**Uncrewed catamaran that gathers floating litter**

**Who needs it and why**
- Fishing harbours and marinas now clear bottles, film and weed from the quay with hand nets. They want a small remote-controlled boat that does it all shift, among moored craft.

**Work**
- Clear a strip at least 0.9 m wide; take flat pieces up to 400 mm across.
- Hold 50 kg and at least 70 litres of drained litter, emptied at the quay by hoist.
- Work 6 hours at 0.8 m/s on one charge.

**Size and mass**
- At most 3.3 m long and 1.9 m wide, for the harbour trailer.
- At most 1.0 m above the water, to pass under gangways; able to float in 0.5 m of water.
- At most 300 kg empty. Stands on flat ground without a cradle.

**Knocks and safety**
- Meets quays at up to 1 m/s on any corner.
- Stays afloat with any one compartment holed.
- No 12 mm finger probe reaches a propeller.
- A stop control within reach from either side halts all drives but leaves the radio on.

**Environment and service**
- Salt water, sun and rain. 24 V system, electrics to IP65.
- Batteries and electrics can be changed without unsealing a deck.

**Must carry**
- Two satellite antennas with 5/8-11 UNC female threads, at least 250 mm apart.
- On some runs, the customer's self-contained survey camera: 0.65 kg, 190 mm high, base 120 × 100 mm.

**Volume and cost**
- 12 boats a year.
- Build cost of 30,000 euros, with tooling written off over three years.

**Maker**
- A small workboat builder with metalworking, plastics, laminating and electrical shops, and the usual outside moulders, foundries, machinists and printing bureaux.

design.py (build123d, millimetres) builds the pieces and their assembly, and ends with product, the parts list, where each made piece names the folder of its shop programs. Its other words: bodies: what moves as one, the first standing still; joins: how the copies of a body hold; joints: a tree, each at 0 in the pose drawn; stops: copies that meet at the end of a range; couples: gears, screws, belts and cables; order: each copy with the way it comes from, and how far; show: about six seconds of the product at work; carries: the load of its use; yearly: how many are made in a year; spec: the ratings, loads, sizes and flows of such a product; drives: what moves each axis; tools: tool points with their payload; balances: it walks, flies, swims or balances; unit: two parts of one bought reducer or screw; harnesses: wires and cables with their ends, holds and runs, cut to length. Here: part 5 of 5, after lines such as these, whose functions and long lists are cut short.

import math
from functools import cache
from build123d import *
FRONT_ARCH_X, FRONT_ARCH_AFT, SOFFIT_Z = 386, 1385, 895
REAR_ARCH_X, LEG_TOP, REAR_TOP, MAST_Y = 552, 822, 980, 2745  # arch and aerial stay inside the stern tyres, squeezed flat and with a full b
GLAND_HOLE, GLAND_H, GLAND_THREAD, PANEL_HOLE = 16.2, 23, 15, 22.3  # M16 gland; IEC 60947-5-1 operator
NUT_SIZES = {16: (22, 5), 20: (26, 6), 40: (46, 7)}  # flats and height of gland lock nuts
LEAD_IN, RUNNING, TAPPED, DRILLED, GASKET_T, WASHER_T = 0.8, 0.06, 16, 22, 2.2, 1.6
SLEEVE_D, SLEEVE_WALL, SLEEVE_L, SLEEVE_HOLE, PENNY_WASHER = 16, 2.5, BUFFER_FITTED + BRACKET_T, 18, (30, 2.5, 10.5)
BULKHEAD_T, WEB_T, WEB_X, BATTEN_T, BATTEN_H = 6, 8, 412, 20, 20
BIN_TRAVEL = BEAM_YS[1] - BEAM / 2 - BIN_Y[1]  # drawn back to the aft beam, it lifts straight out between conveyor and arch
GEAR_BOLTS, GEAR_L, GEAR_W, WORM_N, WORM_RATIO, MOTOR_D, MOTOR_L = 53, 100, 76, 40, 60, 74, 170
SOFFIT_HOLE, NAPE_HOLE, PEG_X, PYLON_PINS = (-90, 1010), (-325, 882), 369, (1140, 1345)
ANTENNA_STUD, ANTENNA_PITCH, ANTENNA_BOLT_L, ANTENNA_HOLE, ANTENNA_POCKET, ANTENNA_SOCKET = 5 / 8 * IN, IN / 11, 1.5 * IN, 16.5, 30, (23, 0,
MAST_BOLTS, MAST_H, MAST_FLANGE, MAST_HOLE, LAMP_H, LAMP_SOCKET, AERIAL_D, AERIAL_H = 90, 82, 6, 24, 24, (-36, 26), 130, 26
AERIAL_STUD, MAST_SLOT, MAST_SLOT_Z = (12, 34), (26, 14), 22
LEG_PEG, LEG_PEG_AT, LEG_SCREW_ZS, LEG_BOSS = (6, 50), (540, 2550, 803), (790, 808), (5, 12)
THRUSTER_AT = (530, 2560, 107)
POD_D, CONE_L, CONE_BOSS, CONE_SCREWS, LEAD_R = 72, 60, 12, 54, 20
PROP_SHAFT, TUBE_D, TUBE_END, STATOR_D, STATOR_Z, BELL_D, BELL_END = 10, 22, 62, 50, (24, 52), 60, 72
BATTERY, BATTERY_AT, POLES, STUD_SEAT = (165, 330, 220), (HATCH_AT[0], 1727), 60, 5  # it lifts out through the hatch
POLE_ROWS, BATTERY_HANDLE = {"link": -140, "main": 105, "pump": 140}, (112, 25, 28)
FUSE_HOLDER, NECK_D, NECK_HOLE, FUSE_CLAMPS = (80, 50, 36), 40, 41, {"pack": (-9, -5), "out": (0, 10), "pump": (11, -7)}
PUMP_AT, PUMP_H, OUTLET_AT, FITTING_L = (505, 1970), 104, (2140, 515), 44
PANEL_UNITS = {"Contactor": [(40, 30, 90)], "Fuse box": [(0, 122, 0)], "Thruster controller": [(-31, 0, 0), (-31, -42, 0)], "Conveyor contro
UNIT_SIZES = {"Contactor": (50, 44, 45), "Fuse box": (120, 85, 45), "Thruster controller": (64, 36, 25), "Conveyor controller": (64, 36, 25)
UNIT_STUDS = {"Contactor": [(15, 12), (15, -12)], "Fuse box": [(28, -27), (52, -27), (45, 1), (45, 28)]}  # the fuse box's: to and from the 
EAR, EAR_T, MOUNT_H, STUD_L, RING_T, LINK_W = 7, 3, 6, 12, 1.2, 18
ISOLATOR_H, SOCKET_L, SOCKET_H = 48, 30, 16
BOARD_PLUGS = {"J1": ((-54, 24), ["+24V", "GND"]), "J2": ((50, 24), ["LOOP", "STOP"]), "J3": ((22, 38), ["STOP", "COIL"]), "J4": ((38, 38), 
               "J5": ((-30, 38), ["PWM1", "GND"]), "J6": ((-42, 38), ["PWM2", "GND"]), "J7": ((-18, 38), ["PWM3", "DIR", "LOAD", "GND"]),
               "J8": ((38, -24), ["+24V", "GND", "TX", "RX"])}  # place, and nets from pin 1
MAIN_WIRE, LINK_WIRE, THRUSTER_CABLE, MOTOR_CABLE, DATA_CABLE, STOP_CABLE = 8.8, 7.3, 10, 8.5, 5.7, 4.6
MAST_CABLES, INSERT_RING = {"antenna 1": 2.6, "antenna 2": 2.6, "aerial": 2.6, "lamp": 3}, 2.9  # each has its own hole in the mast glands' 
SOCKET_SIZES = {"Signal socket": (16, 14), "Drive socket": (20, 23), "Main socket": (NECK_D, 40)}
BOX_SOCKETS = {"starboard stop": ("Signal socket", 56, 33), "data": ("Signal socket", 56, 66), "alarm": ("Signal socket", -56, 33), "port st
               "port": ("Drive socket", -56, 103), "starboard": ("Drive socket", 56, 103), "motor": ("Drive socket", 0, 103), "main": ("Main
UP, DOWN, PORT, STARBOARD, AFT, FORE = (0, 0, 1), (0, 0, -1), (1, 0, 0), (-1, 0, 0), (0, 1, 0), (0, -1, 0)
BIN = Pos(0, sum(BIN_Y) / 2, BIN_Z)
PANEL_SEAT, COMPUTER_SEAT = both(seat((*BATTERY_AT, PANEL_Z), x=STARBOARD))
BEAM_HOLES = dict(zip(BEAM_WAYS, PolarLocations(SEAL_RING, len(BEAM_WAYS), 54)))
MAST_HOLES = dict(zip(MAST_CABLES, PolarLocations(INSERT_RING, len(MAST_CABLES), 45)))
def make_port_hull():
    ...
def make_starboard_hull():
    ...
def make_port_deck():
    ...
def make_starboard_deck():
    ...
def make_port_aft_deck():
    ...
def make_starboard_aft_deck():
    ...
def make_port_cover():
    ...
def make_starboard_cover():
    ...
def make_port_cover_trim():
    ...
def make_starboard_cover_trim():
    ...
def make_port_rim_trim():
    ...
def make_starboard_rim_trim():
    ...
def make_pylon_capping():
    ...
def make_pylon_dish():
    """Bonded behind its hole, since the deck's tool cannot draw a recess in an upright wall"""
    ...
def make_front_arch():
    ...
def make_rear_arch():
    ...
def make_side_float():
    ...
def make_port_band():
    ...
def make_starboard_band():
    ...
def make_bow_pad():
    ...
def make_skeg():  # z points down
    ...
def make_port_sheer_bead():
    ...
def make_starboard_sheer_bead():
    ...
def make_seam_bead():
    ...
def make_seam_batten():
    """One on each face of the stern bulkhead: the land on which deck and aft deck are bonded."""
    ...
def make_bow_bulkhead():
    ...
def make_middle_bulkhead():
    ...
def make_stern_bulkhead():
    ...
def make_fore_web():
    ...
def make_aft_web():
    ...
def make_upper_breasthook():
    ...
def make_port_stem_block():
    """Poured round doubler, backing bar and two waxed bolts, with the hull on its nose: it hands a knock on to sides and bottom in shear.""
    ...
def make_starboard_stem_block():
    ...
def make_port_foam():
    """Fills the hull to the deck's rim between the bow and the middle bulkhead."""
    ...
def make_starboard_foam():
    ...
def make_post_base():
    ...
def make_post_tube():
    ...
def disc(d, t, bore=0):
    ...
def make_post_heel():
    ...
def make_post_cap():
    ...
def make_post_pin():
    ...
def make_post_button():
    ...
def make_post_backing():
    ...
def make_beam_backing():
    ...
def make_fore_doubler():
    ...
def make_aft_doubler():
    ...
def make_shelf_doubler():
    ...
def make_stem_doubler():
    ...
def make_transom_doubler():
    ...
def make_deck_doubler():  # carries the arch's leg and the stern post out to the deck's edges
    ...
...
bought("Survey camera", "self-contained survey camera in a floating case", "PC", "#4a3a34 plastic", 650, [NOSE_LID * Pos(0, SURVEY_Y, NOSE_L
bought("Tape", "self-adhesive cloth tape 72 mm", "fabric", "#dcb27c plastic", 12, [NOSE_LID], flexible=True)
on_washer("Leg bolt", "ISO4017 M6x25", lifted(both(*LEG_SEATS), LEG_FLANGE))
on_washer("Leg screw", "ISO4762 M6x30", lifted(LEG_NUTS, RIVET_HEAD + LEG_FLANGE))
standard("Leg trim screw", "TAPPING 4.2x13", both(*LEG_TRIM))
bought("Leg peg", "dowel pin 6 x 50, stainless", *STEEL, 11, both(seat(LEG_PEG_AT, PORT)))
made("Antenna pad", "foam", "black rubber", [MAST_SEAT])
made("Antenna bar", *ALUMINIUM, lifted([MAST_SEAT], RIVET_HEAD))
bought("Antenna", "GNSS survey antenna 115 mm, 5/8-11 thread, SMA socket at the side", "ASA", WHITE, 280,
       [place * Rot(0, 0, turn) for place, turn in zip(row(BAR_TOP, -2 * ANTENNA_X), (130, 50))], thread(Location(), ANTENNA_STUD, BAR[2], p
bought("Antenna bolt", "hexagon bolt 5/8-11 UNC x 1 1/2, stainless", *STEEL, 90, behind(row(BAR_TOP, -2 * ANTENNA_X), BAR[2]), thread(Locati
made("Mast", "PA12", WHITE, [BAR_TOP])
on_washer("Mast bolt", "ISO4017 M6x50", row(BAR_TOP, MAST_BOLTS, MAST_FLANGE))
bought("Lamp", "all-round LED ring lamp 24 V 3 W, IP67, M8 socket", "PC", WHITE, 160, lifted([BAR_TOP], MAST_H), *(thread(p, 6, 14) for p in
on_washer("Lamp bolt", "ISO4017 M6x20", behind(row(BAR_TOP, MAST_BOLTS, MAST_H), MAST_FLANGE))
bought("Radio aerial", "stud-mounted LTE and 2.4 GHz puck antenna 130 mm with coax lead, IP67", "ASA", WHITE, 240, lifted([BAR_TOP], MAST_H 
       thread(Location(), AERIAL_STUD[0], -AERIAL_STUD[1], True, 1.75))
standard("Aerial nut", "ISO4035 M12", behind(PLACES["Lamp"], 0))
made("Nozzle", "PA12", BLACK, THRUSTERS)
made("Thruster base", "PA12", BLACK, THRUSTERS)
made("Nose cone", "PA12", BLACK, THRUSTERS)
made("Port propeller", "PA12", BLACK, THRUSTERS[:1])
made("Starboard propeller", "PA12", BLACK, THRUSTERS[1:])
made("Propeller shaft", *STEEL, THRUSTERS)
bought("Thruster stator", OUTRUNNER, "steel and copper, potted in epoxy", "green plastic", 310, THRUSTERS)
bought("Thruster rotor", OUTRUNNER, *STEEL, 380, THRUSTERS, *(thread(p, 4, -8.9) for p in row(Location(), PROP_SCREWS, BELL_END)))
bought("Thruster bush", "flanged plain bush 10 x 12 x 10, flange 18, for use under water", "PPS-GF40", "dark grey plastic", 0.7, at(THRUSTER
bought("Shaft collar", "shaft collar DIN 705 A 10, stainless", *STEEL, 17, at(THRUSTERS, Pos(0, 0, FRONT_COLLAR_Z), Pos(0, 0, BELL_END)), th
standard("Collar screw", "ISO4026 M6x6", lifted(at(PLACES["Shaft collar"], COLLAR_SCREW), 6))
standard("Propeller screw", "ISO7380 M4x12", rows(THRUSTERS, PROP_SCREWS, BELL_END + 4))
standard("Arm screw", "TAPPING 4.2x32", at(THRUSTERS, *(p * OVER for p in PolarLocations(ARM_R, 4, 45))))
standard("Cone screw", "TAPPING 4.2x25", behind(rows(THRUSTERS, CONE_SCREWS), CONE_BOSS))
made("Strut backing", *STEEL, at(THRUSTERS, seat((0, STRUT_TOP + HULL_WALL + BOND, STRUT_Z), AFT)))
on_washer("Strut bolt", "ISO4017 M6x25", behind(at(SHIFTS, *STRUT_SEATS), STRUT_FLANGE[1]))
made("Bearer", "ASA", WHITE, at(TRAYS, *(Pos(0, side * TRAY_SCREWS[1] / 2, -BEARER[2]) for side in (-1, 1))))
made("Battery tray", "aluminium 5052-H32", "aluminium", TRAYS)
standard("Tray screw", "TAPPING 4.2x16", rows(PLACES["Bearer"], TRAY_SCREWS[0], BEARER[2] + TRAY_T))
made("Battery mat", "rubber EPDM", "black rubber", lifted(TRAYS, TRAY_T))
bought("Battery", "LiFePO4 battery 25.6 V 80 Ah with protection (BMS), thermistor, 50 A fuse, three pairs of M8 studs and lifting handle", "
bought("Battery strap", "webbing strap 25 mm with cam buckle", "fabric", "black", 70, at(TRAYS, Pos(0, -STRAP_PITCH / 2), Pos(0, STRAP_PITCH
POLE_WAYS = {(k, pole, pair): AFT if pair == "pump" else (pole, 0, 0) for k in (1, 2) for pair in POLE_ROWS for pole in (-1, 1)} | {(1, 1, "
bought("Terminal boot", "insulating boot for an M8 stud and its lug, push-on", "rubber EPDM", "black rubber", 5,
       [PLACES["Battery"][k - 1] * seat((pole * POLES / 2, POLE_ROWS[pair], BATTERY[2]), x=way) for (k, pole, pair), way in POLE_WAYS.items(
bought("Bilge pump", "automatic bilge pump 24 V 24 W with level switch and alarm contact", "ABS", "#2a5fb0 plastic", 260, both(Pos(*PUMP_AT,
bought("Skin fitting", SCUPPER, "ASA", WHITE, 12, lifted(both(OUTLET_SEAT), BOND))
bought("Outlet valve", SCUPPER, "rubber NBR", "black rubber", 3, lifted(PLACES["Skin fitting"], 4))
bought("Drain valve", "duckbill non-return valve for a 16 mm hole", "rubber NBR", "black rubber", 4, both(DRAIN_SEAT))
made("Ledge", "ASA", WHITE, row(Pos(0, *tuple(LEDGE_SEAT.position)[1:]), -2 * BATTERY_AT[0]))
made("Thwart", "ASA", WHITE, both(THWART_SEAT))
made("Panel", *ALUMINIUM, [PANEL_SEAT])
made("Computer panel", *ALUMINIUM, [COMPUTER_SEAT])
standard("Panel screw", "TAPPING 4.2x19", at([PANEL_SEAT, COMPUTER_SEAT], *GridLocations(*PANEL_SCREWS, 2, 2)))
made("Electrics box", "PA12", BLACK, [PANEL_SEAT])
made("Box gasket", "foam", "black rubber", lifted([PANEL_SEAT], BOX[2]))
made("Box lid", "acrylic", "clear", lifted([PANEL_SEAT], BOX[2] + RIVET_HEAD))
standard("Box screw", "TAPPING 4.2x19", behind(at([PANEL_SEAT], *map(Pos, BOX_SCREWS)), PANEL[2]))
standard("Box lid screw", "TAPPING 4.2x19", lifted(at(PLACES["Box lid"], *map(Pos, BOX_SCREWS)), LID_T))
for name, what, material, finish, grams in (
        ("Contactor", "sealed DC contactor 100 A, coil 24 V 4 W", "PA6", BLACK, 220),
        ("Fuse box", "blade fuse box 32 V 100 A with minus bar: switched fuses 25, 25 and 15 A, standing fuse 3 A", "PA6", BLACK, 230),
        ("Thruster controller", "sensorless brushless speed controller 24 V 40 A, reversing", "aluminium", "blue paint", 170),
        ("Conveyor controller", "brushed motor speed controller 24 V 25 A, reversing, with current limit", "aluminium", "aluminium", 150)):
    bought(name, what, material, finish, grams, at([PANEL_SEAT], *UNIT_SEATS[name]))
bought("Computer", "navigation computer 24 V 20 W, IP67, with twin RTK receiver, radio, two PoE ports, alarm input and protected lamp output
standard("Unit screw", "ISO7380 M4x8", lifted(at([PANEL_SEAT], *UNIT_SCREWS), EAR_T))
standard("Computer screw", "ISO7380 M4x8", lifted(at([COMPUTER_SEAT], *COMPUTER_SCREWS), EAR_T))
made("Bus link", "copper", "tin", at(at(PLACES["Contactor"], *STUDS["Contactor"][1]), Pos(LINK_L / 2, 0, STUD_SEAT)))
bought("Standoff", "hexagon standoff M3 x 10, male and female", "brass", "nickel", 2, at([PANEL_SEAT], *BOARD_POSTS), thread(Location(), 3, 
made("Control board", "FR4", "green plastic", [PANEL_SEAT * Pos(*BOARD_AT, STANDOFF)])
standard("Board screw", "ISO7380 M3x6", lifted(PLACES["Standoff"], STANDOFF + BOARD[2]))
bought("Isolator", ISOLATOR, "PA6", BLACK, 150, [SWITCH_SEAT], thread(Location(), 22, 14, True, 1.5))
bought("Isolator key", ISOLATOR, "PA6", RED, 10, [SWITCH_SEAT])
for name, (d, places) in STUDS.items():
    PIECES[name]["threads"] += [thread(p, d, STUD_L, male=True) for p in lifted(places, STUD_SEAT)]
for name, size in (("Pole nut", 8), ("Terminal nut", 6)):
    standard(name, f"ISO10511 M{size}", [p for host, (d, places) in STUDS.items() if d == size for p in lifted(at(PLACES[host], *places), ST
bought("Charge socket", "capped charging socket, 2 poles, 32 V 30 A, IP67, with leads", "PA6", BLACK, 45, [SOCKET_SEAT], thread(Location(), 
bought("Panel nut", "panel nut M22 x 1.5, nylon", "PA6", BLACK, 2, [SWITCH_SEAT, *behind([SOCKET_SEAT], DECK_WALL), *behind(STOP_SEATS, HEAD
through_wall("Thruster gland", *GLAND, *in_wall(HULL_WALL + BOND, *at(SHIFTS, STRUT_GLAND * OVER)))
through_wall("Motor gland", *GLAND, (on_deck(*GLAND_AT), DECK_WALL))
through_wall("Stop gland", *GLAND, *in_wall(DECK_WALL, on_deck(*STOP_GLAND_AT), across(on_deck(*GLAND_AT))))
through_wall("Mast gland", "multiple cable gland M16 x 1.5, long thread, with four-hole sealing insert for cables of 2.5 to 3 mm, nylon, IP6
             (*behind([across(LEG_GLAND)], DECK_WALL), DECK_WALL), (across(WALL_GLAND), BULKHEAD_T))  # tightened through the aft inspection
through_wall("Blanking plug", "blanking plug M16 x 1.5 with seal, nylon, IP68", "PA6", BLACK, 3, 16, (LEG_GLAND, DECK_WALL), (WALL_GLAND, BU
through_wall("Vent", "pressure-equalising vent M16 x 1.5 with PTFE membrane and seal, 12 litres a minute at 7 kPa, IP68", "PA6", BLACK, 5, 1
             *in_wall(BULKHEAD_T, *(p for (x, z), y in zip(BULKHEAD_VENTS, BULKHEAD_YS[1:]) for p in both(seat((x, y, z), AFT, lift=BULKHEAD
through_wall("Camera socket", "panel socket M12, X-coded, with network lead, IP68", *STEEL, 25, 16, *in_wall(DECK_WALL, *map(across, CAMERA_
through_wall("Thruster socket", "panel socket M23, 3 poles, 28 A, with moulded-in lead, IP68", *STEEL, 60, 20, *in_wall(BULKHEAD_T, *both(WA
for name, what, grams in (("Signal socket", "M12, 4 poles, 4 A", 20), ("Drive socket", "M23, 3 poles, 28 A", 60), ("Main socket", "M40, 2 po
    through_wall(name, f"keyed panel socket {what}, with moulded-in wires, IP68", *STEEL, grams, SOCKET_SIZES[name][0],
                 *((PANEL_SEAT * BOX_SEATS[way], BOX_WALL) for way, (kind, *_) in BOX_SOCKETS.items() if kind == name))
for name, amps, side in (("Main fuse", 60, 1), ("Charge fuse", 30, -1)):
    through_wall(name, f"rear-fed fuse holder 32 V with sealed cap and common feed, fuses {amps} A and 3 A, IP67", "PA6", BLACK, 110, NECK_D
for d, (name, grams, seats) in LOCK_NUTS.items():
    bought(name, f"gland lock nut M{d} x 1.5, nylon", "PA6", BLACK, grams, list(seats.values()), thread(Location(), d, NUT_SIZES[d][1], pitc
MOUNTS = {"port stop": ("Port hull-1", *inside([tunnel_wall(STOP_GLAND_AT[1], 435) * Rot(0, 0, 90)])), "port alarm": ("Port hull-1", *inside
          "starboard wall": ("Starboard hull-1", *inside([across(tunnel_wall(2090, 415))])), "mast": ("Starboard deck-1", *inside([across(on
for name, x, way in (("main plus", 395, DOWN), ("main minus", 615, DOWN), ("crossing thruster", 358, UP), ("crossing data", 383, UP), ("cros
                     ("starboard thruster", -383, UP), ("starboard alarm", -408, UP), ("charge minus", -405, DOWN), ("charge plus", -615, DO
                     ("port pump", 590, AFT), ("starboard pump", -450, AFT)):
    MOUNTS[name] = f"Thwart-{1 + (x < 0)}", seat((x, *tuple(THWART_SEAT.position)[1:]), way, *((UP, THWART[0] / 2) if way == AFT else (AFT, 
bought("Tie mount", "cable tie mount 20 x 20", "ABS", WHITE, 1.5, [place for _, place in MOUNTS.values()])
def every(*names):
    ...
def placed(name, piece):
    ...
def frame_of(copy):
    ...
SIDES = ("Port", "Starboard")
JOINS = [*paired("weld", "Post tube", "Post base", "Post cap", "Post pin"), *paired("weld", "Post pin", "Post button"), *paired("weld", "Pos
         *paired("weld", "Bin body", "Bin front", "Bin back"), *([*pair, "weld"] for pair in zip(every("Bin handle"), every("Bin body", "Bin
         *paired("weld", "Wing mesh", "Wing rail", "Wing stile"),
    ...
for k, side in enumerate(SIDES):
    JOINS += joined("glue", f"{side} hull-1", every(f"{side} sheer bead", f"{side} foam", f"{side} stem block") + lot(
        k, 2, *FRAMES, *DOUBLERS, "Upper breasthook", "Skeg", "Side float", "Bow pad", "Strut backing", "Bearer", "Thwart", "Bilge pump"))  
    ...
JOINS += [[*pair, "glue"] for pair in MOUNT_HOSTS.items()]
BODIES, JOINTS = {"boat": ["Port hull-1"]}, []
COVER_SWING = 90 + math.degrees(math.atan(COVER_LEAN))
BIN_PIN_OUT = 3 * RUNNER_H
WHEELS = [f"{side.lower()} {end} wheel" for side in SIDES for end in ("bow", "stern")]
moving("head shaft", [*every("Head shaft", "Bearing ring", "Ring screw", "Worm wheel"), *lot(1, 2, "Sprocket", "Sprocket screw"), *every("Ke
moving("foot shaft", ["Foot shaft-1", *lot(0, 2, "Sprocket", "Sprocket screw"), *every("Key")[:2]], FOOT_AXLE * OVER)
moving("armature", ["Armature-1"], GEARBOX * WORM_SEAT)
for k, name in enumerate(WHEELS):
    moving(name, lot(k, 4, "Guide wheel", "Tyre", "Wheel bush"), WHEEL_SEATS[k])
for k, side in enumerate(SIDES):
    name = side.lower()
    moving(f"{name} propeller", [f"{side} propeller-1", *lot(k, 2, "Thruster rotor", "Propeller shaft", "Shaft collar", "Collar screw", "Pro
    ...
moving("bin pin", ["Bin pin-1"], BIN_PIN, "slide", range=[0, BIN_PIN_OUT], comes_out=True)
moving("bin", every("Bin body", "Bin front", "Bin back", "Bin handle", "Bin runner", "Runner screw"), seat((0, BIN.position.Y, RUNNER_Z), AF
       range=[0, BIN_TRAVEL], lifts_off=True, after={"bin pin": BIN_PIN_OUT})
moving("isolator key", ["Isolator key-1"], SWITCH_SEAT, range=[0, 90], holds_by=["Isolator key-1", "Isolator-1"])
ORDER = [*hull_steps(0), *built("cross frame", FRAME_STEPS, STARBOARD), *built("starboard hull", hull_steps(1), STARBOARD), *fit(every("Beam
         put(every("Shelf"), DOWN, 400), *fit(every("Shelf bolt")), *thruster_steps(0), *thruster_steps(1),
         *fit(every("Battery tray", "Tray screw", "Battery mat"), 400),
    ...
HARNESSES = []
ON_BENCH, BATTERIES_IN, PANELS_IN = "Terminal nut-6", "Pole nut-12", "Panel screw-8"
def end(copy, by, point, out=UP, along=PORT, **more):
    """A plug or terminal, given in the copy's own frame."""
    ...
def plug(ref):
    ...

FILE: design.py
def battery_stud(k, pole, pair):
    return end(f"Battery-{k}", "ring M8", (pole * POLES / 2, POLE_ROWS[pair], BATTERY[2] + STUD_SEAT), POLE_WAYS[k, pole, pair], UP)


def fuse_clamp(k, clamp):
    return end(every("Main fuse", "Charge fuse")[k - 1], "ferrule", (*FUSE_CLAMPS[clamp], -GLAND_THREAD), DOWN)


def main_stud(k):
    return end("Fuse box-1", "ring M6", (*UNIT_STUDS["Fuse box"][k], UNIT_SIZES["Fuse box"][2] + STUD_SEAT), STARBOARD, UP)


def box_socket(way):
    return every(*SOCKET_SIZES)[list(BOX_SOCKETS).index(way)]


def box_plug(way, by, **more):
    return end(box_socket(way), by, (0, 0, SOCKET_H), keyed="by the keyway of its insert", after=PANELS_IN, **more)


def box_tail(way, x=0):
    return end(box_socket(way), "lead", (x, 0, -GLAND_THREAD), DOWN)


def isolator_lead(side):
    return end("Isolator-1", "lead", (side * 12, 0, -ISOLATOR_H), DOWN)


def computer_port(by, x, way, **more):
    _, length, height = UNIT_SIZES["Computer"]
    return end("Computer-1", by, (x, way[1] * length / 2, height / 2), way, fitted_in_place=True, **more)


def socket(name, by, x, y, k=1, **more):
    return end(f"{name}-{k}", by, (x, y, UNIT_SIZES[name][2]), **more)


def tie(name, d, aside=0):
    copy = f"Tie mount-{list(MOUNTS).index(name) + 1}"
    mount = frame_of(copy).offset(MOUNT_H + d / 2 + 0.2)
    return {"tie": copy, "at": list(mount.origin + mount.y_dir * aside), "along": list(mount.x_dir)}


def sealed_way(copy, hole, **more):
    way = Plane(frame_of(copy).location * hole)
    return {"by": copy, "at": list(way.origin), "along": list(way.z_dir), **more}


def grip(copy, hole=Location()):
    return sealed_way(copy, hole * Pos(0, 0, GLAND_H / 2))


def through_beam(name):
    """A cord, which stays in the beam, draws each cable with its lugs or plugs through the open bores; the glands are closed afterwards."""
    return {f"beam {k}": sealed_way(f"Beam seal-{k}", BEAM_HOLES[name], after=f"@beam gland {k}") for k in (1, 2)}


def crossing(name):
    """Each cable lies straight in the beam, beside the others."""
    x, y, z = through_beam(name)["beam 1"]["at"]
    return ["beam 2", math.ceil(2 * x + 0.5), [0, y, z], "beam 1"]


def over_panel(*points):
    return [list((PANEL_SEAT * Pos(p)).position) for p in points]


def lead(name, a, way, b, wires=(), cable=None, after=PANELS_IN, cover=None, **holds):
    """A harness of one run. wires: (net, pin at a, pin at b, size and colour, amps)."""
    HARNESSES.append({"name": name, "after": after, "ends": {"a": a, "b": b}, "holds": holds, "runs": [{"via": ["a", *way, "b"], "cover": cover} if cover else ["a", *way, "b"]],
                      "wires": [] if cable else [[net, f"a.{i}", f"b.{k}", *rest] for net, i, k, *rest in wires],
                      "cables": [{"kind": cable[0], "d": cable[1], "from": "a", "to": "b", "cores": [[net, str(i), str(k), *rest] for net, i, k, *rest in wires]}] if cable else []})


def box_lead(*run):
    lead(*run, after=ON_BENCH)


def straight(nets, colours, amps, size=""):
    return [(net, k, k, f"{size} {colour}".strip(), amps) for k, (net, colour) in enumerate(zip(nets, colours.split()), 1)]


def phases(k, size=""):
    return straight([f"U{k}", f"V{k}", f"W{k}"], "blue green white", 19.5, size)


def from_board(ref, *rest):
    return straight(BOARD_PLUGS[ref][1], *rest)


POWER, SIGNAL = ("3x4 cable", THRUSTER_CABLE), ("2x0.34 cable", STOP_CABLE)

# Inside the box
for k, (name, unit_name, copy, amps, size, y, top, length) in enumerate((("Port thruster", "Thruster controller", 1, 19.5, 10, 0, 95, 180),
                                                                        ("Starboard thruster", "Thruster controller", 2, 19.5, 10, 27, 112, 265),
                                                                        ("Conveyor", "Conveyor controller", 1, 10, 12, -27, 78, 95)), 1):
    (_, start, _), (_, stop, _) = PANEL_UNITS["Fuse box"][0], PANEL_UNITS[unit_name][copy - 1]
    box_lead(f"{name} supply", socket("Fuse box", "ferrule", -36, y, pitch=8), [length, *over_panel((-46, (start + y + stop) / 2, top))],
             socket(unit_name, "XT90", -19, 0, copy, keyed="by a coloured sleeve"), straight([f"FUSED{k}", "GND"], "red black", amps, f"AWG{size} silicone"))
box_lead("Board supply", plug("J1"), [225, *over_panel((-68, -50, 60), (-66, 60, 70))], socket("Fuse box", "ferrule", -53, -27, pitch=5), from_board("J1", "red black", 1.5, "AWG18"))
box_lead("Contactor coil", plug("J3"), [130, *over_panel((30, -30, 65))], socket("Contactor", "lead", -15, 0, along=AFT), from_board("J3", "red blue", 0.2, "AWG22"))
for k, (ref, length, top) in enumerate((("J5", 120, (-29, -38, 58)), ("J6", 65, (-36, -60, 45))), 1):
    box_lead(f"{SIDES[k - 1]} thruster command", plug(ref), [length, *over_panel(top)], socket("Thruster controller", "lead", 2, 0, k), from_board(ref, "white black", 0.01, "AWG24"))
box_lead("Conveyor command", plug("J7"), [180, *over_panel((-24, -45, 68), (-27, 10, 70))], socket("Conveyor controller", "JST XH 4", 3, 0), from_board("J7", "white yellow green black", 0.01, "AWG24"))
box_lead("Plus tail", box_tail("main", 8), [390, *over_panel((45, -60, 75), (50, 40, 95), (0, 120, 90))], main_stud(3), straight(["MAIN"], "red", 53, "25 mm2"))
box_lead("Minus tail", box_tail("main", -8), [330, *over_panel((15, -60, 65), (15, 50, 80), (0, 100, 68))], main_stud(2), straight(["GND"], "black", 53, "25 mm2"))
for k, (side, length, top) in enumerate((("Port", 225, (-20, -35, 98)), ("Starboard", 185, (10, -75, 95))), 1):
    box_lead(f"{side} thruster tail", box_tail(side.lower()), [length, *over_panel(top)], socket("Thruster controller", "ferrule", 22, 0, k, along=AFT, pitch=8), phases(k, "4 mm2"))
box_lead("Motor tail", box_tail("motor"), [260, *over_panel((2, 0, 100))], socket("Conveyor controller", "ferrule", 22, 0, along=AFT, pitch=8), straight(["BELT+", "BELT-"], "brown blue", 10, "2.5 mm2"))
box_lead("Computer tail", box_tail("data"), [90, *over_panel((45, -125, 62))], plug("J8"), from_board("J8", "brown blue white black", 1.2, "AWG22"))
box_lead("Alarm tail", box_tail("alarm"), [155, *over_panel((-30, -110, 40), (20, -88, 42))], plug("J4"), from_board("J4", "brown blue", 0.01, "AWG22"))
HARNESSES.append({
    "name": "Stop tails", "after": ON_BENCH, "ends": {"board": plug("J2"), "port": box_tail("port stop"), "starboard": box_tail("starboard stop")},
    "holds": {"fork": {"at": over_panel((60, -110, 75))[0], "along": UP}},
    "runs": [["board", 65, "fork"], ["starboard", 75, "fork"], ["fork", 155, *over_panel((20, -118, 85), (-40, -122, 75)), "port"]],
    "wires": [["LOOP", "board.1", "port.1", "AWG22 brown", 0.2], ["SERIES", "port.2", "starboard.1", "AWG22 white", 0.2], ["STOP", "starboard.2", "board.2", "AWG22 blue", 0.2]]})

# From hull to hull
lead("Battery link, plus", battery_stud(2, -1, "link"), [205, [-475, 1565, 366], *crossing("plus"), 140], battery_stud(1, -1, "link"),
     straight(["PACK"], "red", 27, "16 mm2"), after=BATTERIES_IN, **through_beam("plus"))
lead("Battery link, minus", battery_stud(2, 1, "link"), [145, *crossing("minus"), 205, [475, 1563, 366]], battery_stud(1, 1, "link"),
     straight(["GND"], "black", 27, "16 mm2"), after=BATTERIES_IN, **through_beam("minus"))
lead("Computer link", computer_port("M12 4", 35, FORE, after=PANELS_IN), [210, [-455, 1575, 424], *crossing("data"), 430, [417, 1615, 388], [395, 1750, 395], "t", 195, [410, 2005, 435]],
     box_plug("data", "M12 4"), from_board("J8", "brown blue white black", 1.2), ("4x0.34 screened cable", DATA_CABLE), BATTERIES_IN, t=tie("crossing data", DATA_CABLE), **through_beam("data"))
lead("Starboard thruster feed", end("Thruster socket-2", "lead", (0, 0, -GLAND_THREAD), DOWN),
     [280, "s", 190, "t", 440, [-405, 1760, 390], [-432, 1625, 386], [-400, 1574, 383], *crossing("starboard"), 425, [419, 1620, 376], [385, 1750, 385], "u", 275, [400, 2045, 455]],
     box_plug("starboard", "M23 3", fitted_in_place=True), phases(2), POWER, BATTERIES_IN,
     s=tie("starboard wall", THRUSTER_CABLE), t=tie("starboard thruster", THRUSTER_CABLE), u=tie("crossing thruster", THRUSTER_CABLE), **through_beam("starboard"))
lead("Starboard stop loop", end("Stop switch-2", "lead", (0, 10, 6 - SOCKET_L), AFT),
     [435, [-284, 1930, 815], [-290, 2030, 790], [-350, 2050, 710], "g", 255, [-358, 2010, 440], "t", 440, [-390, 1750, 392], [-420, 1625, 392], [-395, 1568, 392],
      *crossing("stop"), 420, [416, 1615, 396], [408, 1750, 402], "u", 130, [428, 1985, 422]],
     box_plug("starboard stop", "M12 4", fitted_in_place=True), straight(["SERIES", "STOP"], "brown blue", 0.2), SIGNAL, BATTERIES_IN,
     g=grip("Stop gland-2"), t=tie("starboard stop", STOP_CABLE), u=tie("crossing stop", STOP_CABLE), **through_beam("stop"))

# Within each hull
lead("Charge, plus", end("Charge socket-1", "lead", (4, 0, -SOCKET_L), DOWN), [130, [-507, 2122, 490]], fuse_clamp(2, "out"), straight(["CHARGE"], "red", 26, "6 mm2"), after="Neck nut-3")
lead("Charge, pack", battery_stud(2, -1, "main"), [130, [-600, 1850, 364], "t", 330, [-560, 2050, 400]], fuse_clamp(2, "pack"), straight(["PACK"], "red", 26, "16 mm2"),
     after=BATTERIES_IN, cover="sleeve", t=tie("charge plus", LINK_WIRE + 1))
lead("Charge, minus", end("Charge socket-1", "lead", (-4, 0, -SOCKET_L), DOWN), [355, [-430, 2040, 390], "t", 125, [-415, 1850, 364]], battery_stud(2, 1, "main"),
     straight(["GND"], "black", 26, "6 mm2"), after=BATTERIES_IN, t=tie("charge minus", 4.8))
lead("Main plus", battery_stud(1, -1, "main"), [130, [410, 1850, 364], "t", 330, [450, 2050, 400]], fuse_clamp(1, "pack"), straight(["PACK"], "red", 53, "25 mm2"),
     after=BATTERIES_IN, cover="sleeve", t=tie("main plus", MAIN_WIRE + 1))
lead("Fused plus", fuse_clamp(1, "out"), [145, [499, 2122, 472]], isolator_lead(-1), straight(["FUSED"], "red", 53, "25 mm2"), after="Neck nut-2")
HARNESSES.append({
    "name": "Main feed", "after": BATTERIES_IN, "ends": {"plug": box_plug("main", "M40 2", amps=100, mm2=25), "isolator": isolator_lead(1), "minus": battery_stud(1, 1, "main")},
    "holds": {"t": tie("main minus", MAIN_WIRE)}, "runs": [["plug", 195, [515, 2120, 450], "isolator"], ["plug", 300, [560, 2070, 415], "t", 130, [600, 1850, 364], "minus"]],
    "wires": [["MAIN", "isolator.1", "plug.1", "25 mm2 red", 53], ["GND", "minus.1", "plug.2", "25 mm2 black", 53]]})
# Each thruster's lead lies in a loop, long enough for its plug to be fitted 290 outside the aft inspection cover
for k, side in enumerate((1, -1), 1):
    x = side * THRUSTER_AT[0]
    loop = [[side * x, y, z] for x, y, z in ((530, 2550, 340), (490, 2630, 420), (460, 2550, 490), (510, 2450, 415))]
    lead(f"{SIDES[k - 1]} thruster", end(f"Thruster stator-{k}", "lead", (0, LEAD_R - 1, STATOR_Z[0] - 4), DOWN), [150, [x, 2555, 127], [x, 2530, 140], "g", 620, *loop],
         end(f"Thruster socket-{k}", "M23 3", (0, 0, SOCKET_H), fitted_in_place=True), phases(k), POWER, g=grip(f"Thruster gland-{k}"))
lead("Port thruster feed", end("Thruster socket-1", "lead", (0, 0, -GLAND_THREAD), DOWN), [335, [590, 2120, 460]], box_plug("port", "M23 3", fitted_in_place=True), phases(1), POWER)
lead("Conveyor motor", end("Motor stator-1", "lead", (-MOTOR_D / 2, 0, MOTOR_L), STARBOARD, UP), [230, "g", 265, [390, 2055, 495], [470, 2052, 505]],
     box_plug("motor", "M23 3", fitted_in_place=True), straight(["BELT+", "BELT-"], "brown blue", 10), ("2x2.5 cable", MOTOR_CABLE), g=grip("Motor gland-1"))
lead("Port stop loop", end("Stop switch-1", "lead", (0, -10, 6 - SOCKET_L), FORE), [400, [284, 1930, 815], [295, 1985, 720], [335, 2070, 660], "g", 145, "t", 375, [420, 2095, 375], [555, 2030, 450]],
     box_plug("port stop", "M12 4", fitted_in_place=True), straight(["LOOP", "SERIES"], "brown blue", 0.2), SIGNAL, g=grip("Stop gland-1"), t=tie("port stop", STOP_CABLE))
for k, (side, x) in enumerate(zip(SIDES, (BATTERY_AT[0], -BATTERY_AT[0])), 1):
    HARNESSES.append({
        "name": f"{side} pump", "after": BATTERIES_IN,
        "ends": {"pump": end(f"Bilge pump-{k}", "lead", (0, -math.copysign(15, x), 84)), "fuse": fuse_clamp(k, "pump"), "minus": battery_stud(k, 1, "pump")},
        "holds": {"t": tie(f"{side.lower()} pump", 2.5)}, "runs": [["pump", 230, "t", 260, [x + 75, 2030, 480], "fuse"], ["pump", 230, [x + 25, 1935, 335], "minus"]],
        "wires": [[f"PUMP{k}", "pump.1", "fuse.1", "1 mm2 brown", 1], ["GND", "pump.2", "minus.1", "1 mm2 black", 1]]})
    lead(f"{side} bilge hose", end(f"Bilge pump-{k}", "fitting", (2, 0, PUMP_H)), [445, [x, 2030, 300], [0.93 * x, 2140, 410]], end(f"Skin fitting-{k}", "fitting", (2, 0, -FITTING_L), DOWN),
         cable=("PU hose 16x12", 16), after=BATTERIES_IN)
lead("Port alarm", end("Bilge pump-1", "lead", (15, 0, 84)), [265, [620, 2000, 255], "t", 240, [630, 2020, 425]], box_plug("alarm", "M12 4"),
     from_board("J4", "brown blue", 0.01), SIGNAL, t=tie("port alarm", STOP_CABLE))
lead("Starboard alarm", end("Bilge pump-2", "lead", (-15, 0, 84)), [270, [-430, 1950, 370], "t", 125], computer_port("M8 4", 52, AFT),
     straight(["PROBE2", "LEAK2"], "brown blue", 0.01), SIGNAL, t=tie("starboard alarm", STOP_CABLE))

HARNESSES.append({
    "name": "Cameras", "after": PANELS_IN,
    "ends": {"front": end("Front camera-1", "lead", (0, 15, 12), AFT), "dome": end("Dome camera-1", "lead", (-30, -40, 16), (-3, -4, 0), UP),
             **{f"socket {k}": end(f"Camera socket-{k}", "M12 8", (0, 0, SOCKET_H), fitted_in_place=True, keyed="either socket serves") for k in (1, 2)}},
    "holds": {"join": {"at": [-78, 905, 838], "along": [-0.2, 1, -0.15]}, "arch": {"at": [-120, 1075, 935], "along": [-1, 1, 0]}, "fork": {"at": [-354, 1520, 700], "along": [0, 0.3, -1]}},
    "runs": [["front", 150, [-75, 815, 873], [-75, 860, 853], "join"], ["dome", 66, "join"],
             {"via": ["join", 240, [-90, 965, 838], [-90, 1005, 880], [-92, 1018, 910], "arch"], "cover": "conduit 14"},
             ["arch", 650, [-290, 1290, 895], [NAPE_HOLE[0], FRONT_ARCH_AFT, NAPE_HOLE[1]], [-335, 1450, 860], "fork"], ["fork", 90, "socket 1"], ["fork", 100, "socket 2"]],
    "cables": [{"kind": "Cat6", "d": 4.2, "from": a, "to": b} for a, b in (("front", "socket 1"), ("dome", "socket 2"))]})
DOWN_THE_ARCH = [(0, MAST_Y, 990), (-8, MAST_Y, 966), (-50, MAST_Y, 955), (-215, MAST_Y, 953), (-360, 2715, 920), (-470, 2620, 848), (-520, 2597, 838), (-535, 2587, 800)]
for k, (name, top, way, length) in enumerate((
        ("antenna 1", end("Antenna-1", "SMA", ANTENNA_SOCKET, PORT, UP), [[45, MAST_Y + 62, 1022], [3, MAST_Y + 30, 1031], [3, MAST_Y + 10, 1025]], 1155),
        ("antenna 2", end("Antenna-2", "SMA", ANTENNA_SOCKET, PORT, UP), [[-45, MAST_Y + 62, 1030], [-3, MAST_Y + 30, 1031], [-3, MAST_Y + 10, 1025]], 1155),
        ("aerial", end("Radio aerial-1", "lead", (0, 0, -AERIAL_STUD[1]), DOWN), [], 1035),
        ("lamp", end("Lamp-1", "M8 3", (*LAMP_SOCKET, 0), DOWN), [[-34, MAST_Y + 50, 1018], [-12, MAST_Y + 60, 1020], [0, MAST_Y + 30, 1021], [0, MAST_Y + 10, 1016]], 1110))):
    d, hole = MAST_CABLES[name], MAST_HOLES[name]
    beside = Vector(hole.position.X, hole.position.Y, -hole.position.X)
    way = [length, *way, *(list(beside + p) for p in DOWN_THE_ARCH), "g", 355, list(beside + (-585, 2520, 475)), "h", 185, "s", 280, "t", 135 + 20 * ((k + 1) % 4)]
    holds = {"g": grip("Mast gland-1", hole), "h": grip("Mast gland-2", hole), **{hold: tie(mount, d, 3.2 * (k - 1.5)) for hold, mount in (("s", "mast"), ("t", "computer"))}}
    if name == "lamp":
        lead("Mast, lamp", top, way, computer_port("M8 3", -48, AFT), [("LAMP", 1, 1, "brown", 0.2), ("GND", 3, 3, "blue", 0.2)], ("2x0.14 cable", d), **holds)
    else:
        lead(f"Mast, {name}", top, way, computer_port("SMA", 24 * (k - 1), AFT, keyed="by a coloured sleeve"), cable=("coax", d), **holds)
for k, (x, length) in enumerate(((-35, 305), (0, 255)), 1):
    lead(f"Camera link {k}", end(f"Camera socket-{k}", "lead", (0, 0, -GLAND_THREAD), DOWN), [length, [x - 450, 1520 + 20 * k, 450]],
         computer_port("M12 8", x, FORE, keyed="either port serves"), cable=("Cat6", 4.2))


if __name__ == "__main__":
    assembly = Compound(children=[
        *placed("Port hull", make_port_hull()),  # Port hull
        *placed("Port deck", make_port_deck()),  # Port deck
        *placed("Port aft deck", make_port_aft_deck()),  # Port aft deck
        *placed("Port cover", make_port_cover()),  # Port cover
        *placed("Port cover trim", make_port_cover_trim()),  # Port cover trim
        *placed("Port rim trim", make_port_rim_trim()),  # Port rim trim
        *placed("Port band", make_port_band()),  # Port band
        *placed("Port leg", make_port_leg()),  # Port leg
        *placed("Port rail", make_port_rail()),  # Port rail
        *placed("Port side plate", make_port_side_plate()),  # Port side plate
        *placed("Port cheek", make_port_cheek()),  # Port cheek
        *placed("Port sheer bead", make_port_sheer_bead()),  # Port sheer bead
        *placed("Port foam", make_port_foam()),  # Port foam
        *placed("Port stem block", make_port_stem_block()),  # Port stem block
        *placed("Starboard hull", make_starboard_hull()),  # Starboard hull
        *placed("Starboard deck", make_starboard_deck()),  # Starboard deck
        *placed("Starboard aft deck", make_starboard_aft_deck()),  # Starboard aft deck
        *placed("Starboard cover", make_starboard_cover()),  # Starboard cover
        *placed("Starboard cover trim", make_starboard_cover_trim()),  # Starboard cover trim
        *placed("Starboard rim trim", make_starboard_rim_trim()),  # Starboard rim trim
        *placed("Starboard band", make_starboard_band()),  # Starboard band
        *placed("Starboard leg", make_starboard_leg()),  # Starboard leg
        *placed("Starboard rail", make_starboard_rail()),  # Starboard rail
        *placed("Starboard side plate", make_starboard_side_plate()),  # Starboard side plate
        *placed("Starboard cheek", make_starboard_cheek()),  # Starboard cheek
        *placed("Starboard sheer bead", make_starboard_sheer_bead()),  # Starboard sheer bead
        *placed("Starboard foam", make_starboard_foam()),  # Starboard foam
        *placed("Starboard stem block", make_starboard_stem_block()),  # Starboard stem block
        *placed("Seam bead", make_seam_bead()),  # Seam bead
        *placed("Seam batten", make_seam_batten()),  # Seam batten
        *placed("Bow bulkhead", make_bow_bulkhead()),  # Bow bulkhead
        *placed("Middle bulkhead", make_middle_bulkhead()),  # Middle bulkhead
        *placed("Stern bulkhead", make_stern_bulkhead()),  # Stern bulkhead
        *placed("Fore web", make_fore_web()),  # Fore web
        *placed("Aft web", make_aft_web()),  # Aft web
        *placed("Upper breasthook", make_upper_breasthook()),  # Upper breasthook
        *placed("Skeg", make_skeg()),  # Skeg
        *placed("Bow pad", make_bow_pad()),  # Bow pad
        *placed("Side float", make_side_float()),  # Side float
        *placed("Front arch", make_front_arch()),  # Front arch
        *placed("Rear arch", make_rear_arch()),  # Rear arch
        *placed("Deck rivet nut", make_rivet_nut()),  # Deck rivet nut
        *placed("Front arch rivet nut", make_rivet_nut()),  # Front arch rivet nut
        *placed("Rear arch rivet nut", make_rivet_nut()),  # Rear arch rivet nut
        *placed("Post base", make_post_base()),  # Post base
        *placed("Post tube", make_post_tube()),  # Post tube
        *placed("Post cap", make_post_cap()),  # Post cap
        *placed("Post pin", make_post_pin()),  # Post pin
        *placed("Post button", make_post_button()),  # Post button
        *placed("Post backing", make_post_backing()),  # Post backing
        *placed("Post heel", make_post_heel()),  # Post heel
        *placed("Deck doubler", make_deck_doubler()),  # Deck doubler
        *placed("Post screw", screw("Post screw")),  # Post screw
        *placed("Inspection ring", make_inspection_ring()),  # Inspection ring
        *placed("Inspection cover", make_inspection_cover()),  # Inspection cover
        *placed("Trim screw", screw("Trim screw")),  # Trim screw
        *placed("Pylon capping", make_pylon_capping()),  # Pylon capping
        *placed("Pylon dish", make_pylon_dish()),  # Pylon dish
        *placed("Hatch gasket", make_hatch_gasket()),  # Hatch gasket
        *placed("Hatch lid", make_hatch_lid()),  # Hatch lid
        *placed("Hatch screw washer", disc(12, WASHER_T, 6.4)),  # Hatch screw washer
        *placed("Hatch screw", screw("Hatch screw")),  # Hatch screw
        *placed("Hinge deck leaf", make_hinge_deck_leaf()),  # Hinge deck leaf
        *placed("Hinge cover leaf", make_hinge_cover_leaf()),  # Hinge cover leaf
        *placed("Hinge backing", make_hinge_backing()),  # Hinge backing
        *placed("Hinge screw", screw("Hinge screw")),  # Hinge screw
        *placed("Cover screw", screw("Cover screw")),  # Cover screw
        *placed("Cover washer", disc(9, WASHER_T / 2, 4.3)),  # Cover washer
        *placed("Cover nut", lock_nut(4)),  # Cover nut
        *placed("Cover tab", make_cover_tab()),  # Cover tab
        *placed("Cover knob", make_cover_knob()),  # Cover knob
        *placed("Left bracket", make_left_bracket()),  # Left bracket
        *placed("Right bracket", make_right_bracket()),  # Right bracket
        *placed("Bracket arm", make_bracket_arm()),  # Bracket arm
        *placed("Wheel foot", make_wheel_foot()),  # Wheel foot
        *placed("Wheel buffer", make_wheel_buffer()),  # Wheel buffer
        *placed("Buffer sleeve", make_buffer_sleeve()),  # Buffer sleeve
        *placed("Stem doubler", make_stem_doubler()),  # Stem doubler
        *placed("Transom doubler", make_transom_doubler()),  # Transom doubler
        *placed("Bracket backing", make_bracket_backing()),  # Bracket backing
        *placed("Bracket washer", disc(*PENNY_WASHER)),  # Bracket washer
        *placed("Bracket bolt", screw("Bracket bolt")),  # Bracket bolt
        *placed("Guide wheel", make_guide_wheel()),  # Guide wheel
        *placed("Tyre", make_tyre()),  # Tyre
        *placed("Wheel bush", make_wheel_bush()),  # Wheel bush
        *placed("Wheel pin", make_wheel_pin()),  # Wheel pin
        *placed("Wheel screw", screw("Wheel screw")),  # Wheel screw
        *placed("Beam", make_beam()),  # Beam
        *placed("Beam foot", make_beam_foot()),  # Beam foot
        *placed("Fore doubler", make_fore_doubler()),  # Fore doubler
        *placed("Aft doubler", make_aft_doubler()),  # Aft doubler
        *placed("Shelf doubler", make_shelf_doubler()),  # Shelf doubler
        *placed("Beam backing", make_beam_backing()),  # Beam backing
        *placed("Shelf backing", make_shelf_backing()),  # Shelf backing
        *placed("Beam seal", make_beam_seal()),  # Beam seal
        *placed("Seal flange", make_seal_flange()),  # Seal flange
        *placed("Seal plate", make_seal_plate()),  # Seal plate
        *placed("Seal screw", screw("Seal screw")),  # Seal screw
        *placed("Beam bolt", screw("Beam bolt")),  # Beam bolt
        *placed("Bin stop", make_bin_stop()),  # Bin stop
        *placed("Bin pin", make_bin_pin()),  # Bin pin
        *placed("Bin body", make_bin_body()),  # Bin body
        *placed("Bin front", make_bin_front()),  # Bin front
        *placed("Bin back", make_bin_back()),  # Bin back
        *placed("Bin handle", make_bin_handle()),  # Bin handle
        *placed("Bin runner", make_bin_runner()),  # Bin runner
        *placed("Runner screw", screw("Runner screw")),  # Runner screw
        *placed("Shelf", make_shelf()),  # Shelf
        *placed("Shelf bolt", screw("Shelf bolt")),  # Shelf bolt
        *placed("Lug bolt", screw("Lug bolt")),  # Lug bolt
        *placed("Stand bar", make_stand_bar()),  # Stand bar
        *placed("Stand bolt", screw("Stand bolt")),  # Stand bolt
        *placed("Lug", make_lug()),  # Lug
        *placed("Chain hood", make_chain_hood()),  # Chain hood
        *placed("Jack screw", screw("Jack screw")),  # Jack screw
        *placed("Jack nut", nut(10, 16, 5)),  # Jack nut
        *placed("Tie bar", make_tie_bar()),  # Tie bar
        *placed("Tie screw", screw("Tie screw")),  # Tie screw
        *placed("Spacer", make_spacer()),  # Spacer
        *placed("Spacer screw", screw("Spacer screw")),  # Spacer screw
        *placed("Head plate screw", screw("Head plate screw")),  # Head plate screw
        *placed("Wear strip", make_wear_strip()),  # Wear strip
        *placed("Strip screw", screw("Strip screw")),  # Strip screw
        *placed("Foot block", make_foot_block()),  # Foot block
        *placed("Block washer", disc(16, WASHER_T, 8.4)),  # Block washer
        *placed("Block nut", lock_nut(8)),  # Block nut
        *placed("Block bolt", screw("Block bolt")),  # Block bolt
        *placed("Bearing housing", make_bearing_housing()),  # Bearing housing
        *placed("Bearing ring", make_bearing_ring()),  # Bearing ring
        *placed("Ring screw", screw("Ring screw")),  # Ring screw
        *placed("Bearing nut", lock_nut(10)),  # Bearing nut
        *placed("Bearing bolt", screw("Bearing bolt")),  # Bearing bolt
        *placed("Head shaft", make_head_shaft()),  # Head shaft
        *placed("Foot shaft", make_foot_shaft()),  # Foot shaft
        *placed("Key", make_key()),  # Key
        *placed("Sprocket", make_sprocket()),  # Sprocket
        *placed("Sprocket screw", screw("Sprocket screw")),  # Sprocket screw
        *placed("Mesh belt", make_mesh_belt()),  # Mesh belt
        *placed("Cleat", make_cleat()),  # Cleat
        *placed("Cleat screw", screw("Cleat screw")),  # Cleat screw
        *placed("Brush stirrup", make_brush_stirrup()),  # Brush stirrup
        *placed("Brush", make_brush()),  # Brush
        *placed("Brush screw", screw("Brush screw")),  # Brush screw
        *placed("Stirrup screw", screw("Stirrup screw")),  # Stirrup screw
        *placed("Stirrup washer", disc(12, WASHER_T, 6.4)),  # Stirrup washer
        *placed("Stirrup nut", lock_nut(6)),  # Stirrup nut
        *placed("Drive plate", make_drive_plate()),  # Drive plate
        *placed("Stop plate", make_stop_plate()),  # Stop plate
        *placed("Reducer case", make_reducer_case()),  # Reducer case
        *placed("Worm wheel", make_worm_wheel()),  # Worm wheel
        *placed("Motor stator", make_motor_stator()),  # Motor stator
        *placed("Armature", make_armature()),  # Armature
        *placed("Reducer screw", screw("Reducer screw")),  # Reducer screw
        *placed("Stop switch", make_stop_switch()),  # Stop switch
        *placed("Stop button", make_stop_button()),  # Stop button
        *placed("Wing rail", make_wing_rail()),  # Wing rail
        *placed("Wing stile", make_wing_stile()),  # Wing stile
        *placed("Wing mesh", make_wing_mesh()),  # Wing mesh
        *placed("Wing arm", make_wing_arm()),  # Wing arm
        *placed("Wing screw", screw("Wing screw")),  # Wing screw
        *placed("Wing lock nut", lock_nut(6)),  # Wing lock nut
        *placed("Arch peg", screw("Arch peg")),  # Arch peg
        *placed("Catch strip", make_catch_strip()),  # Catch strip
        *placed("Catch screw", screw("Catch screw")),  # Catch screw
        *placed("Latch", make_latch()),  # Latch
        *placed("Latch screw", screw("Latch screw")),  # Latch screw
        *placed("Camera housing", make_camera_housing()),  # Camera housing
        *placed("Housing screw washer", disc(12, WASHER_T, 6.4)),  # Housing screw washer
        *placed("Housing screw", screw("Housing screw")),  # Housing screw
        *placed("Housing lid", make_housing_lid()),  # Housing lid
        *placed("Lid screw", screw("Lid screw")),  # Lid screw
        *placed("Window", make_window()),  # Window
        *placed("Housing plate", make_housing_plate()),  # Housing plate
        *placed("Front camera", make_front_camera()),  # Front camera
        *placed("Dome camera", make_dome_camera()),  # Dome camera
        *placed("Dome", make_dome()),  # Dome
        *placed("Camera screw", screw("Camera screw")),  # Camera screw
        *placed("Survey camera", make_survey_camera()),  # Survey camera
        *placed("Tape", make_tape()),  # Tape
        *placed("Leg bolt washer", disc(12, WASHER_T, 6.4)),  # Leg bolt washer
        *placed("Leg bolt", screw("Leg bolt")),  # Leg bolt
        *placed("Leg screw washer", disc(12, WASHER_T, 6.4)),  # Leg screw washer
        *placed("Leg screw", screw("Leg screw")),  # Leg screw
        *placed("Leg trim screw", screw("Leg trim screw")),  # Leg trim screw
        *placed("Leg peg", disc(*LEG_PEG)),  # Leg peg
        *placed("Antenna pad", make_antenna_pad()),  # Antenna pad
        *placed("Antenna bar", make_antenna_bar()),  # Antenna bar
        *placed("Antenna", make_antenna()),  # Antenna
        *placed("Antenna bolt", make_antenna_bolt()),  # Antenna bolt
        *placed("Mast", make_mast()),  # Mast
        *placed("Mast bolt washer", disc(12, WASHER_T, 6.4)),  # Mast bolt washer
        *placed("Mast bolt", screw("Mast bolt")),  # Mast bolt
        *placed("Lamp", make_lamp()),  # Lamp
        *placed("Lamp bolt washer", disc(12, WASHER_T, 6.4)),  # Lamp bolt washer
        *placed("Lamp bolt", screw("Lamp bolt")),  # Lamp bolt
        *placed("Radio aerial", make_radio_aerial()),  # Radio aerial
        *placed("Aerial nut", nut(12, 18, 6)),  # Aerial nut
        *placed("Nozzle", make_nozzle()),  # Nozzle
        *placed("Thruster base", make_thruster_base()),  # Thruster base
        *placed("Nose cone", make_nose_cone()),  # Nose cone
        *placed("Port propeller", make_port_propeller()),  # Port propeller
        *placed("Starboard propeller", make_starboard_propeller()),  # Starboard propeller
        *placed("Propeller shaft", make_propeller_shaft()),  # Propeller shaft
        *placed("Thruster stator", make_thruster_stator()),  # Thruster stator
        *placed("Thruster rotor", make_thruster_rotor()),  # Thruster rotor
        *placed("Thruster bush", make_thruster_bush()),  # Thruster bush
        *placed("Shaft collar", make_shaft_collar()),  # Shaft collar
        *placed("Collar screw", screw("Collar screw")),  # Collar screw
        *placed("Propeller screw", screw("Propeller screw")),  # Propeller screw
        *placed("Arm screw", screw("Arm screw")),  # Arm screw
        *placed("Cone screw", screw("Cone screw")),  # Cone screw
        *placed("Strut backing", make_strut_backing()),  # Strut backing
        *placed("Strut bolt washer", disc(12, WASHER_T, 6.4)),  # Strut bolt washer
        *placed("Strut bolt", screw("Strut bolt")),  # Strut bolt
        *placed("Bearer", make_bearer()),  # Bearer
        *placed("Battery tray", make_battery_tray()),  # Battery tray
        *placed("Tray screw", screw("Tray screw")),  # Tray screw
        *placed("Battery mat", make_battery_mat()),  # Battery mat
        *placed("Battery", make_battery()),  # Battery
        *placed("Battery strap", make_battery_strap()),  # Battery strap
        *placed("Terminal boot", make_terminal_boot()),  # Terminal boot
        *placed("Bilge pump", make_bilge_pump()),  # Bilge pump
        *placed("Skin fitting", make_skin_fitting()),  # Skin fitting
        *placed("Outlet valve", duckbill()),  # Outlet valve
        *placed("Drain valve", duckbill(BULKHEAD_T)),  # Drain valve
        *placed("Ledge", make_ledge()),  # Ledge
        *placed("Thwart", make_thwart()),  # Thwart
        *placed("Panel", make_panel()),  # Panel

        *placed("Computer panel", make_computer_panel()),  # Computer panel
        *placed("Panel screw", screw("Panel screw")),  # Panel screw
        *placed("Electrics box", make_electrics_box()),  # Electrics box
        *placed("Box gasket", make_box_gasket()),  # Box gasket
        *placed("Box lid", make_box_lid()),  # Box lid
        *placed("Box screw", screw("Box screw")),  # Box screw
        *placed("Box lid screw", screw("Box lid screw")),  # Box lid screw
        *placed("Contactor", unit("Contactor")),  # Contactor
        *placed("Fuse box", unit("Fuse box")),  # Fuse box
        *placed("Thruster controller", unit("Thruster controller")),  # Thruster controller
        *placed("Conveyor controller", unit("Conveyor controller")),  # Conveyor controller
        *placed("Computer", unit("Computer")),  # Computer
        *placed("Unit screw", screw("Unit screw")),  # Unit screw
        *placed("Computer screw", screw("Computer screw")),  # Computer screw
        *placed("Bus link", make_bus_link()),  # Bus link
        *placed("Standoff", make_standoff()),  # Standoff
        *placed("Control board", make_control_board()),  # Control board
        *placed("Board screw", screw("Board screw")),  # Board screw
        *placed("Isolator", make_isolator()),  # Isolator
        *placed("Isolator key", make_isolator_key()),  # Isolator key
        *placed("Pole nut", lock_nut(8)),  # Pole nut
        *placed("Terminal nut", lock_nut(6)),  # Terminal nut
        *placed("Charge socket", make_charge_socket()),  # Charge socket
        *placed("Panel nut", nut(22, 27, 6)),  # Panel nut
        *placed("Thruster gland", gland(THRUSTER_CABLE)),  # Thruster gland
        *placed("Motor gland", gland(MOTOR_CABLE)),  # Motor gland
        *placed("Stop gland", gland(STOP_CABLE)),  # Stop gland
        *placed("Mast gland", gland(*MAST_CABLES.values())),  # Mast gland
        *placed("Blanking plug", make_blanking_plug()),  # Blanking plug
        *placed("Vent", make_vent()),  # Vent
        *placed("Camera socket", panel_socket(*SOCKET_SIZES["Signal socket"])),  # Camera socket
        *placed("Thruster socket", panel_socket(*SOCKET_SIZES["Drive socket"])),  # Thruster socket
        *placed("Signal socket", panel_socket(*SOCKET_SIZES["Signal socket"])),  # Signal socket
        *placed("Drive socket", panel_socket(*SOCKET_SIZES["Drive socket"])),  # Drive socket
        *placed("Main socket", panel_socket(*SOCKET_SIZES["Main socket"])),  # Main socket
        *placed("Main fuse", fuse_holder()),  # Main fuse
        *placed("Charge fuse", fuse_holder()),  # Charge fuse
        *placed("Gland nut", nut(16, *NUT_SIZES[16])),  # Gland nut
        *placed("Socket nut", nut(20, *NUT_SIZES[20])),  # Socket nut
        *placed("Neck nut", nut(NECK_D, *NUT_SIZES[NECK_D])),  # Neck nut
        *placed("Tie mount", make_tie_mount()),  # Tie mount
    ])

product = {
    "name": "Catamaran floating debris collector",
    "yearly": 12,
    "pieces": PIECES,
    "bodies": BODIES,
    "joins": JOINS,
    "joints": JOINTS,
    "stops": [{"joint": "port cover", "at": COVER_SWING, "between": ["Hinge cover leaf-1", "Hinge deck leaf-1"]},
              {"joint": "starboard cover", "at": COVER_SWING, "between": ["Hinge cover leaf-3", "Hinge deck leaf-3"]},
              {"joint": "bin", "at": 0, "between": ["Bin runner-1", "Bin stop-1"]}, {"joint": "bin", "at": BIN_TRAVEL, "between": ["Bin back-1", "Beam-2"]}],
    "couples": [{"follows": "foot shaft", "drive": "head shaft", "between": ["Sprocket-1", "Sprocket-3"], "belt": "Mesh belt-1"},
                {"follows": "foot shaft", "drive": "head shaft", "between": ["Sprocket-2", "Sprocket-4"], "belt": "Mesh belt-1"},
                {"follows": "armature", "drive": "head shaft", "ratio": WORM_RATIO, "between": ["Armature-1", "Worm wheel-1"], "unit": True}],
    "drives": [{"joint": "head shaft", "by": ["Motor stator-1", "Armature-1"], "rated": 25, "peak": 50, "speed": 180},
               {"joint": "port propeller", "by": ["Thruster stator-1", "Thruster rotor-1"], "rated": 1.6, "peak": 2.4, "speed": 14400},
               {"joint": "starboard propeller", "by": ["Thruster stator-2", "Thruster rotor-2"], "rated": 1.6, "peak": 2.4, "speed": 14400}],
    "tools": [{"on": "Bin body-1", "at": list(BIN.position), "payload_kg": 50}],
    "carries": [{"on": ["Bin body-1"], "newtons": 500}],
    "balances": True,  # it floats
    "harnesses": HARNESSES,
    "order": ORDER,
    "show": [{"move": {"head shaft": 120, "port propeller": -1080, "starboard propeller": 1080}, "seconds": 1.5, "steady": True},
             {"move": {"head shaft": 360, "port propeller": -2880, "starboard propeller": 2160, **dict.fromkeys(WHEELS, 540)}, "seconds": 2.5, "steady": True},
             {"move": {"head shaft": 480, "port propeller": -3600, "starboard propeller": 1440}, "seconds": 1.2, "steady": True},
             {"move": {"bin pin": BIN_PIN_OUT}, "seconds": 0.4},
             {"move": {"bin": BIN_TRAVEL}, "seconds": 1.2}],
    "spec": {"grams": 235000,
             "volts": 24, "ip": 65,
             # Each pump's passage; its hose and skin fitting lead on overboard
             "flows": [{"of": "water", "bar": 0.1, "in": list((pump * Pos(0, 0, 20)).position), "out": list((pump * Pos(0, 0, PUMP_H - 8)).position), "bore": 8} for pump in PLACES["Bilge pump"]]},
}
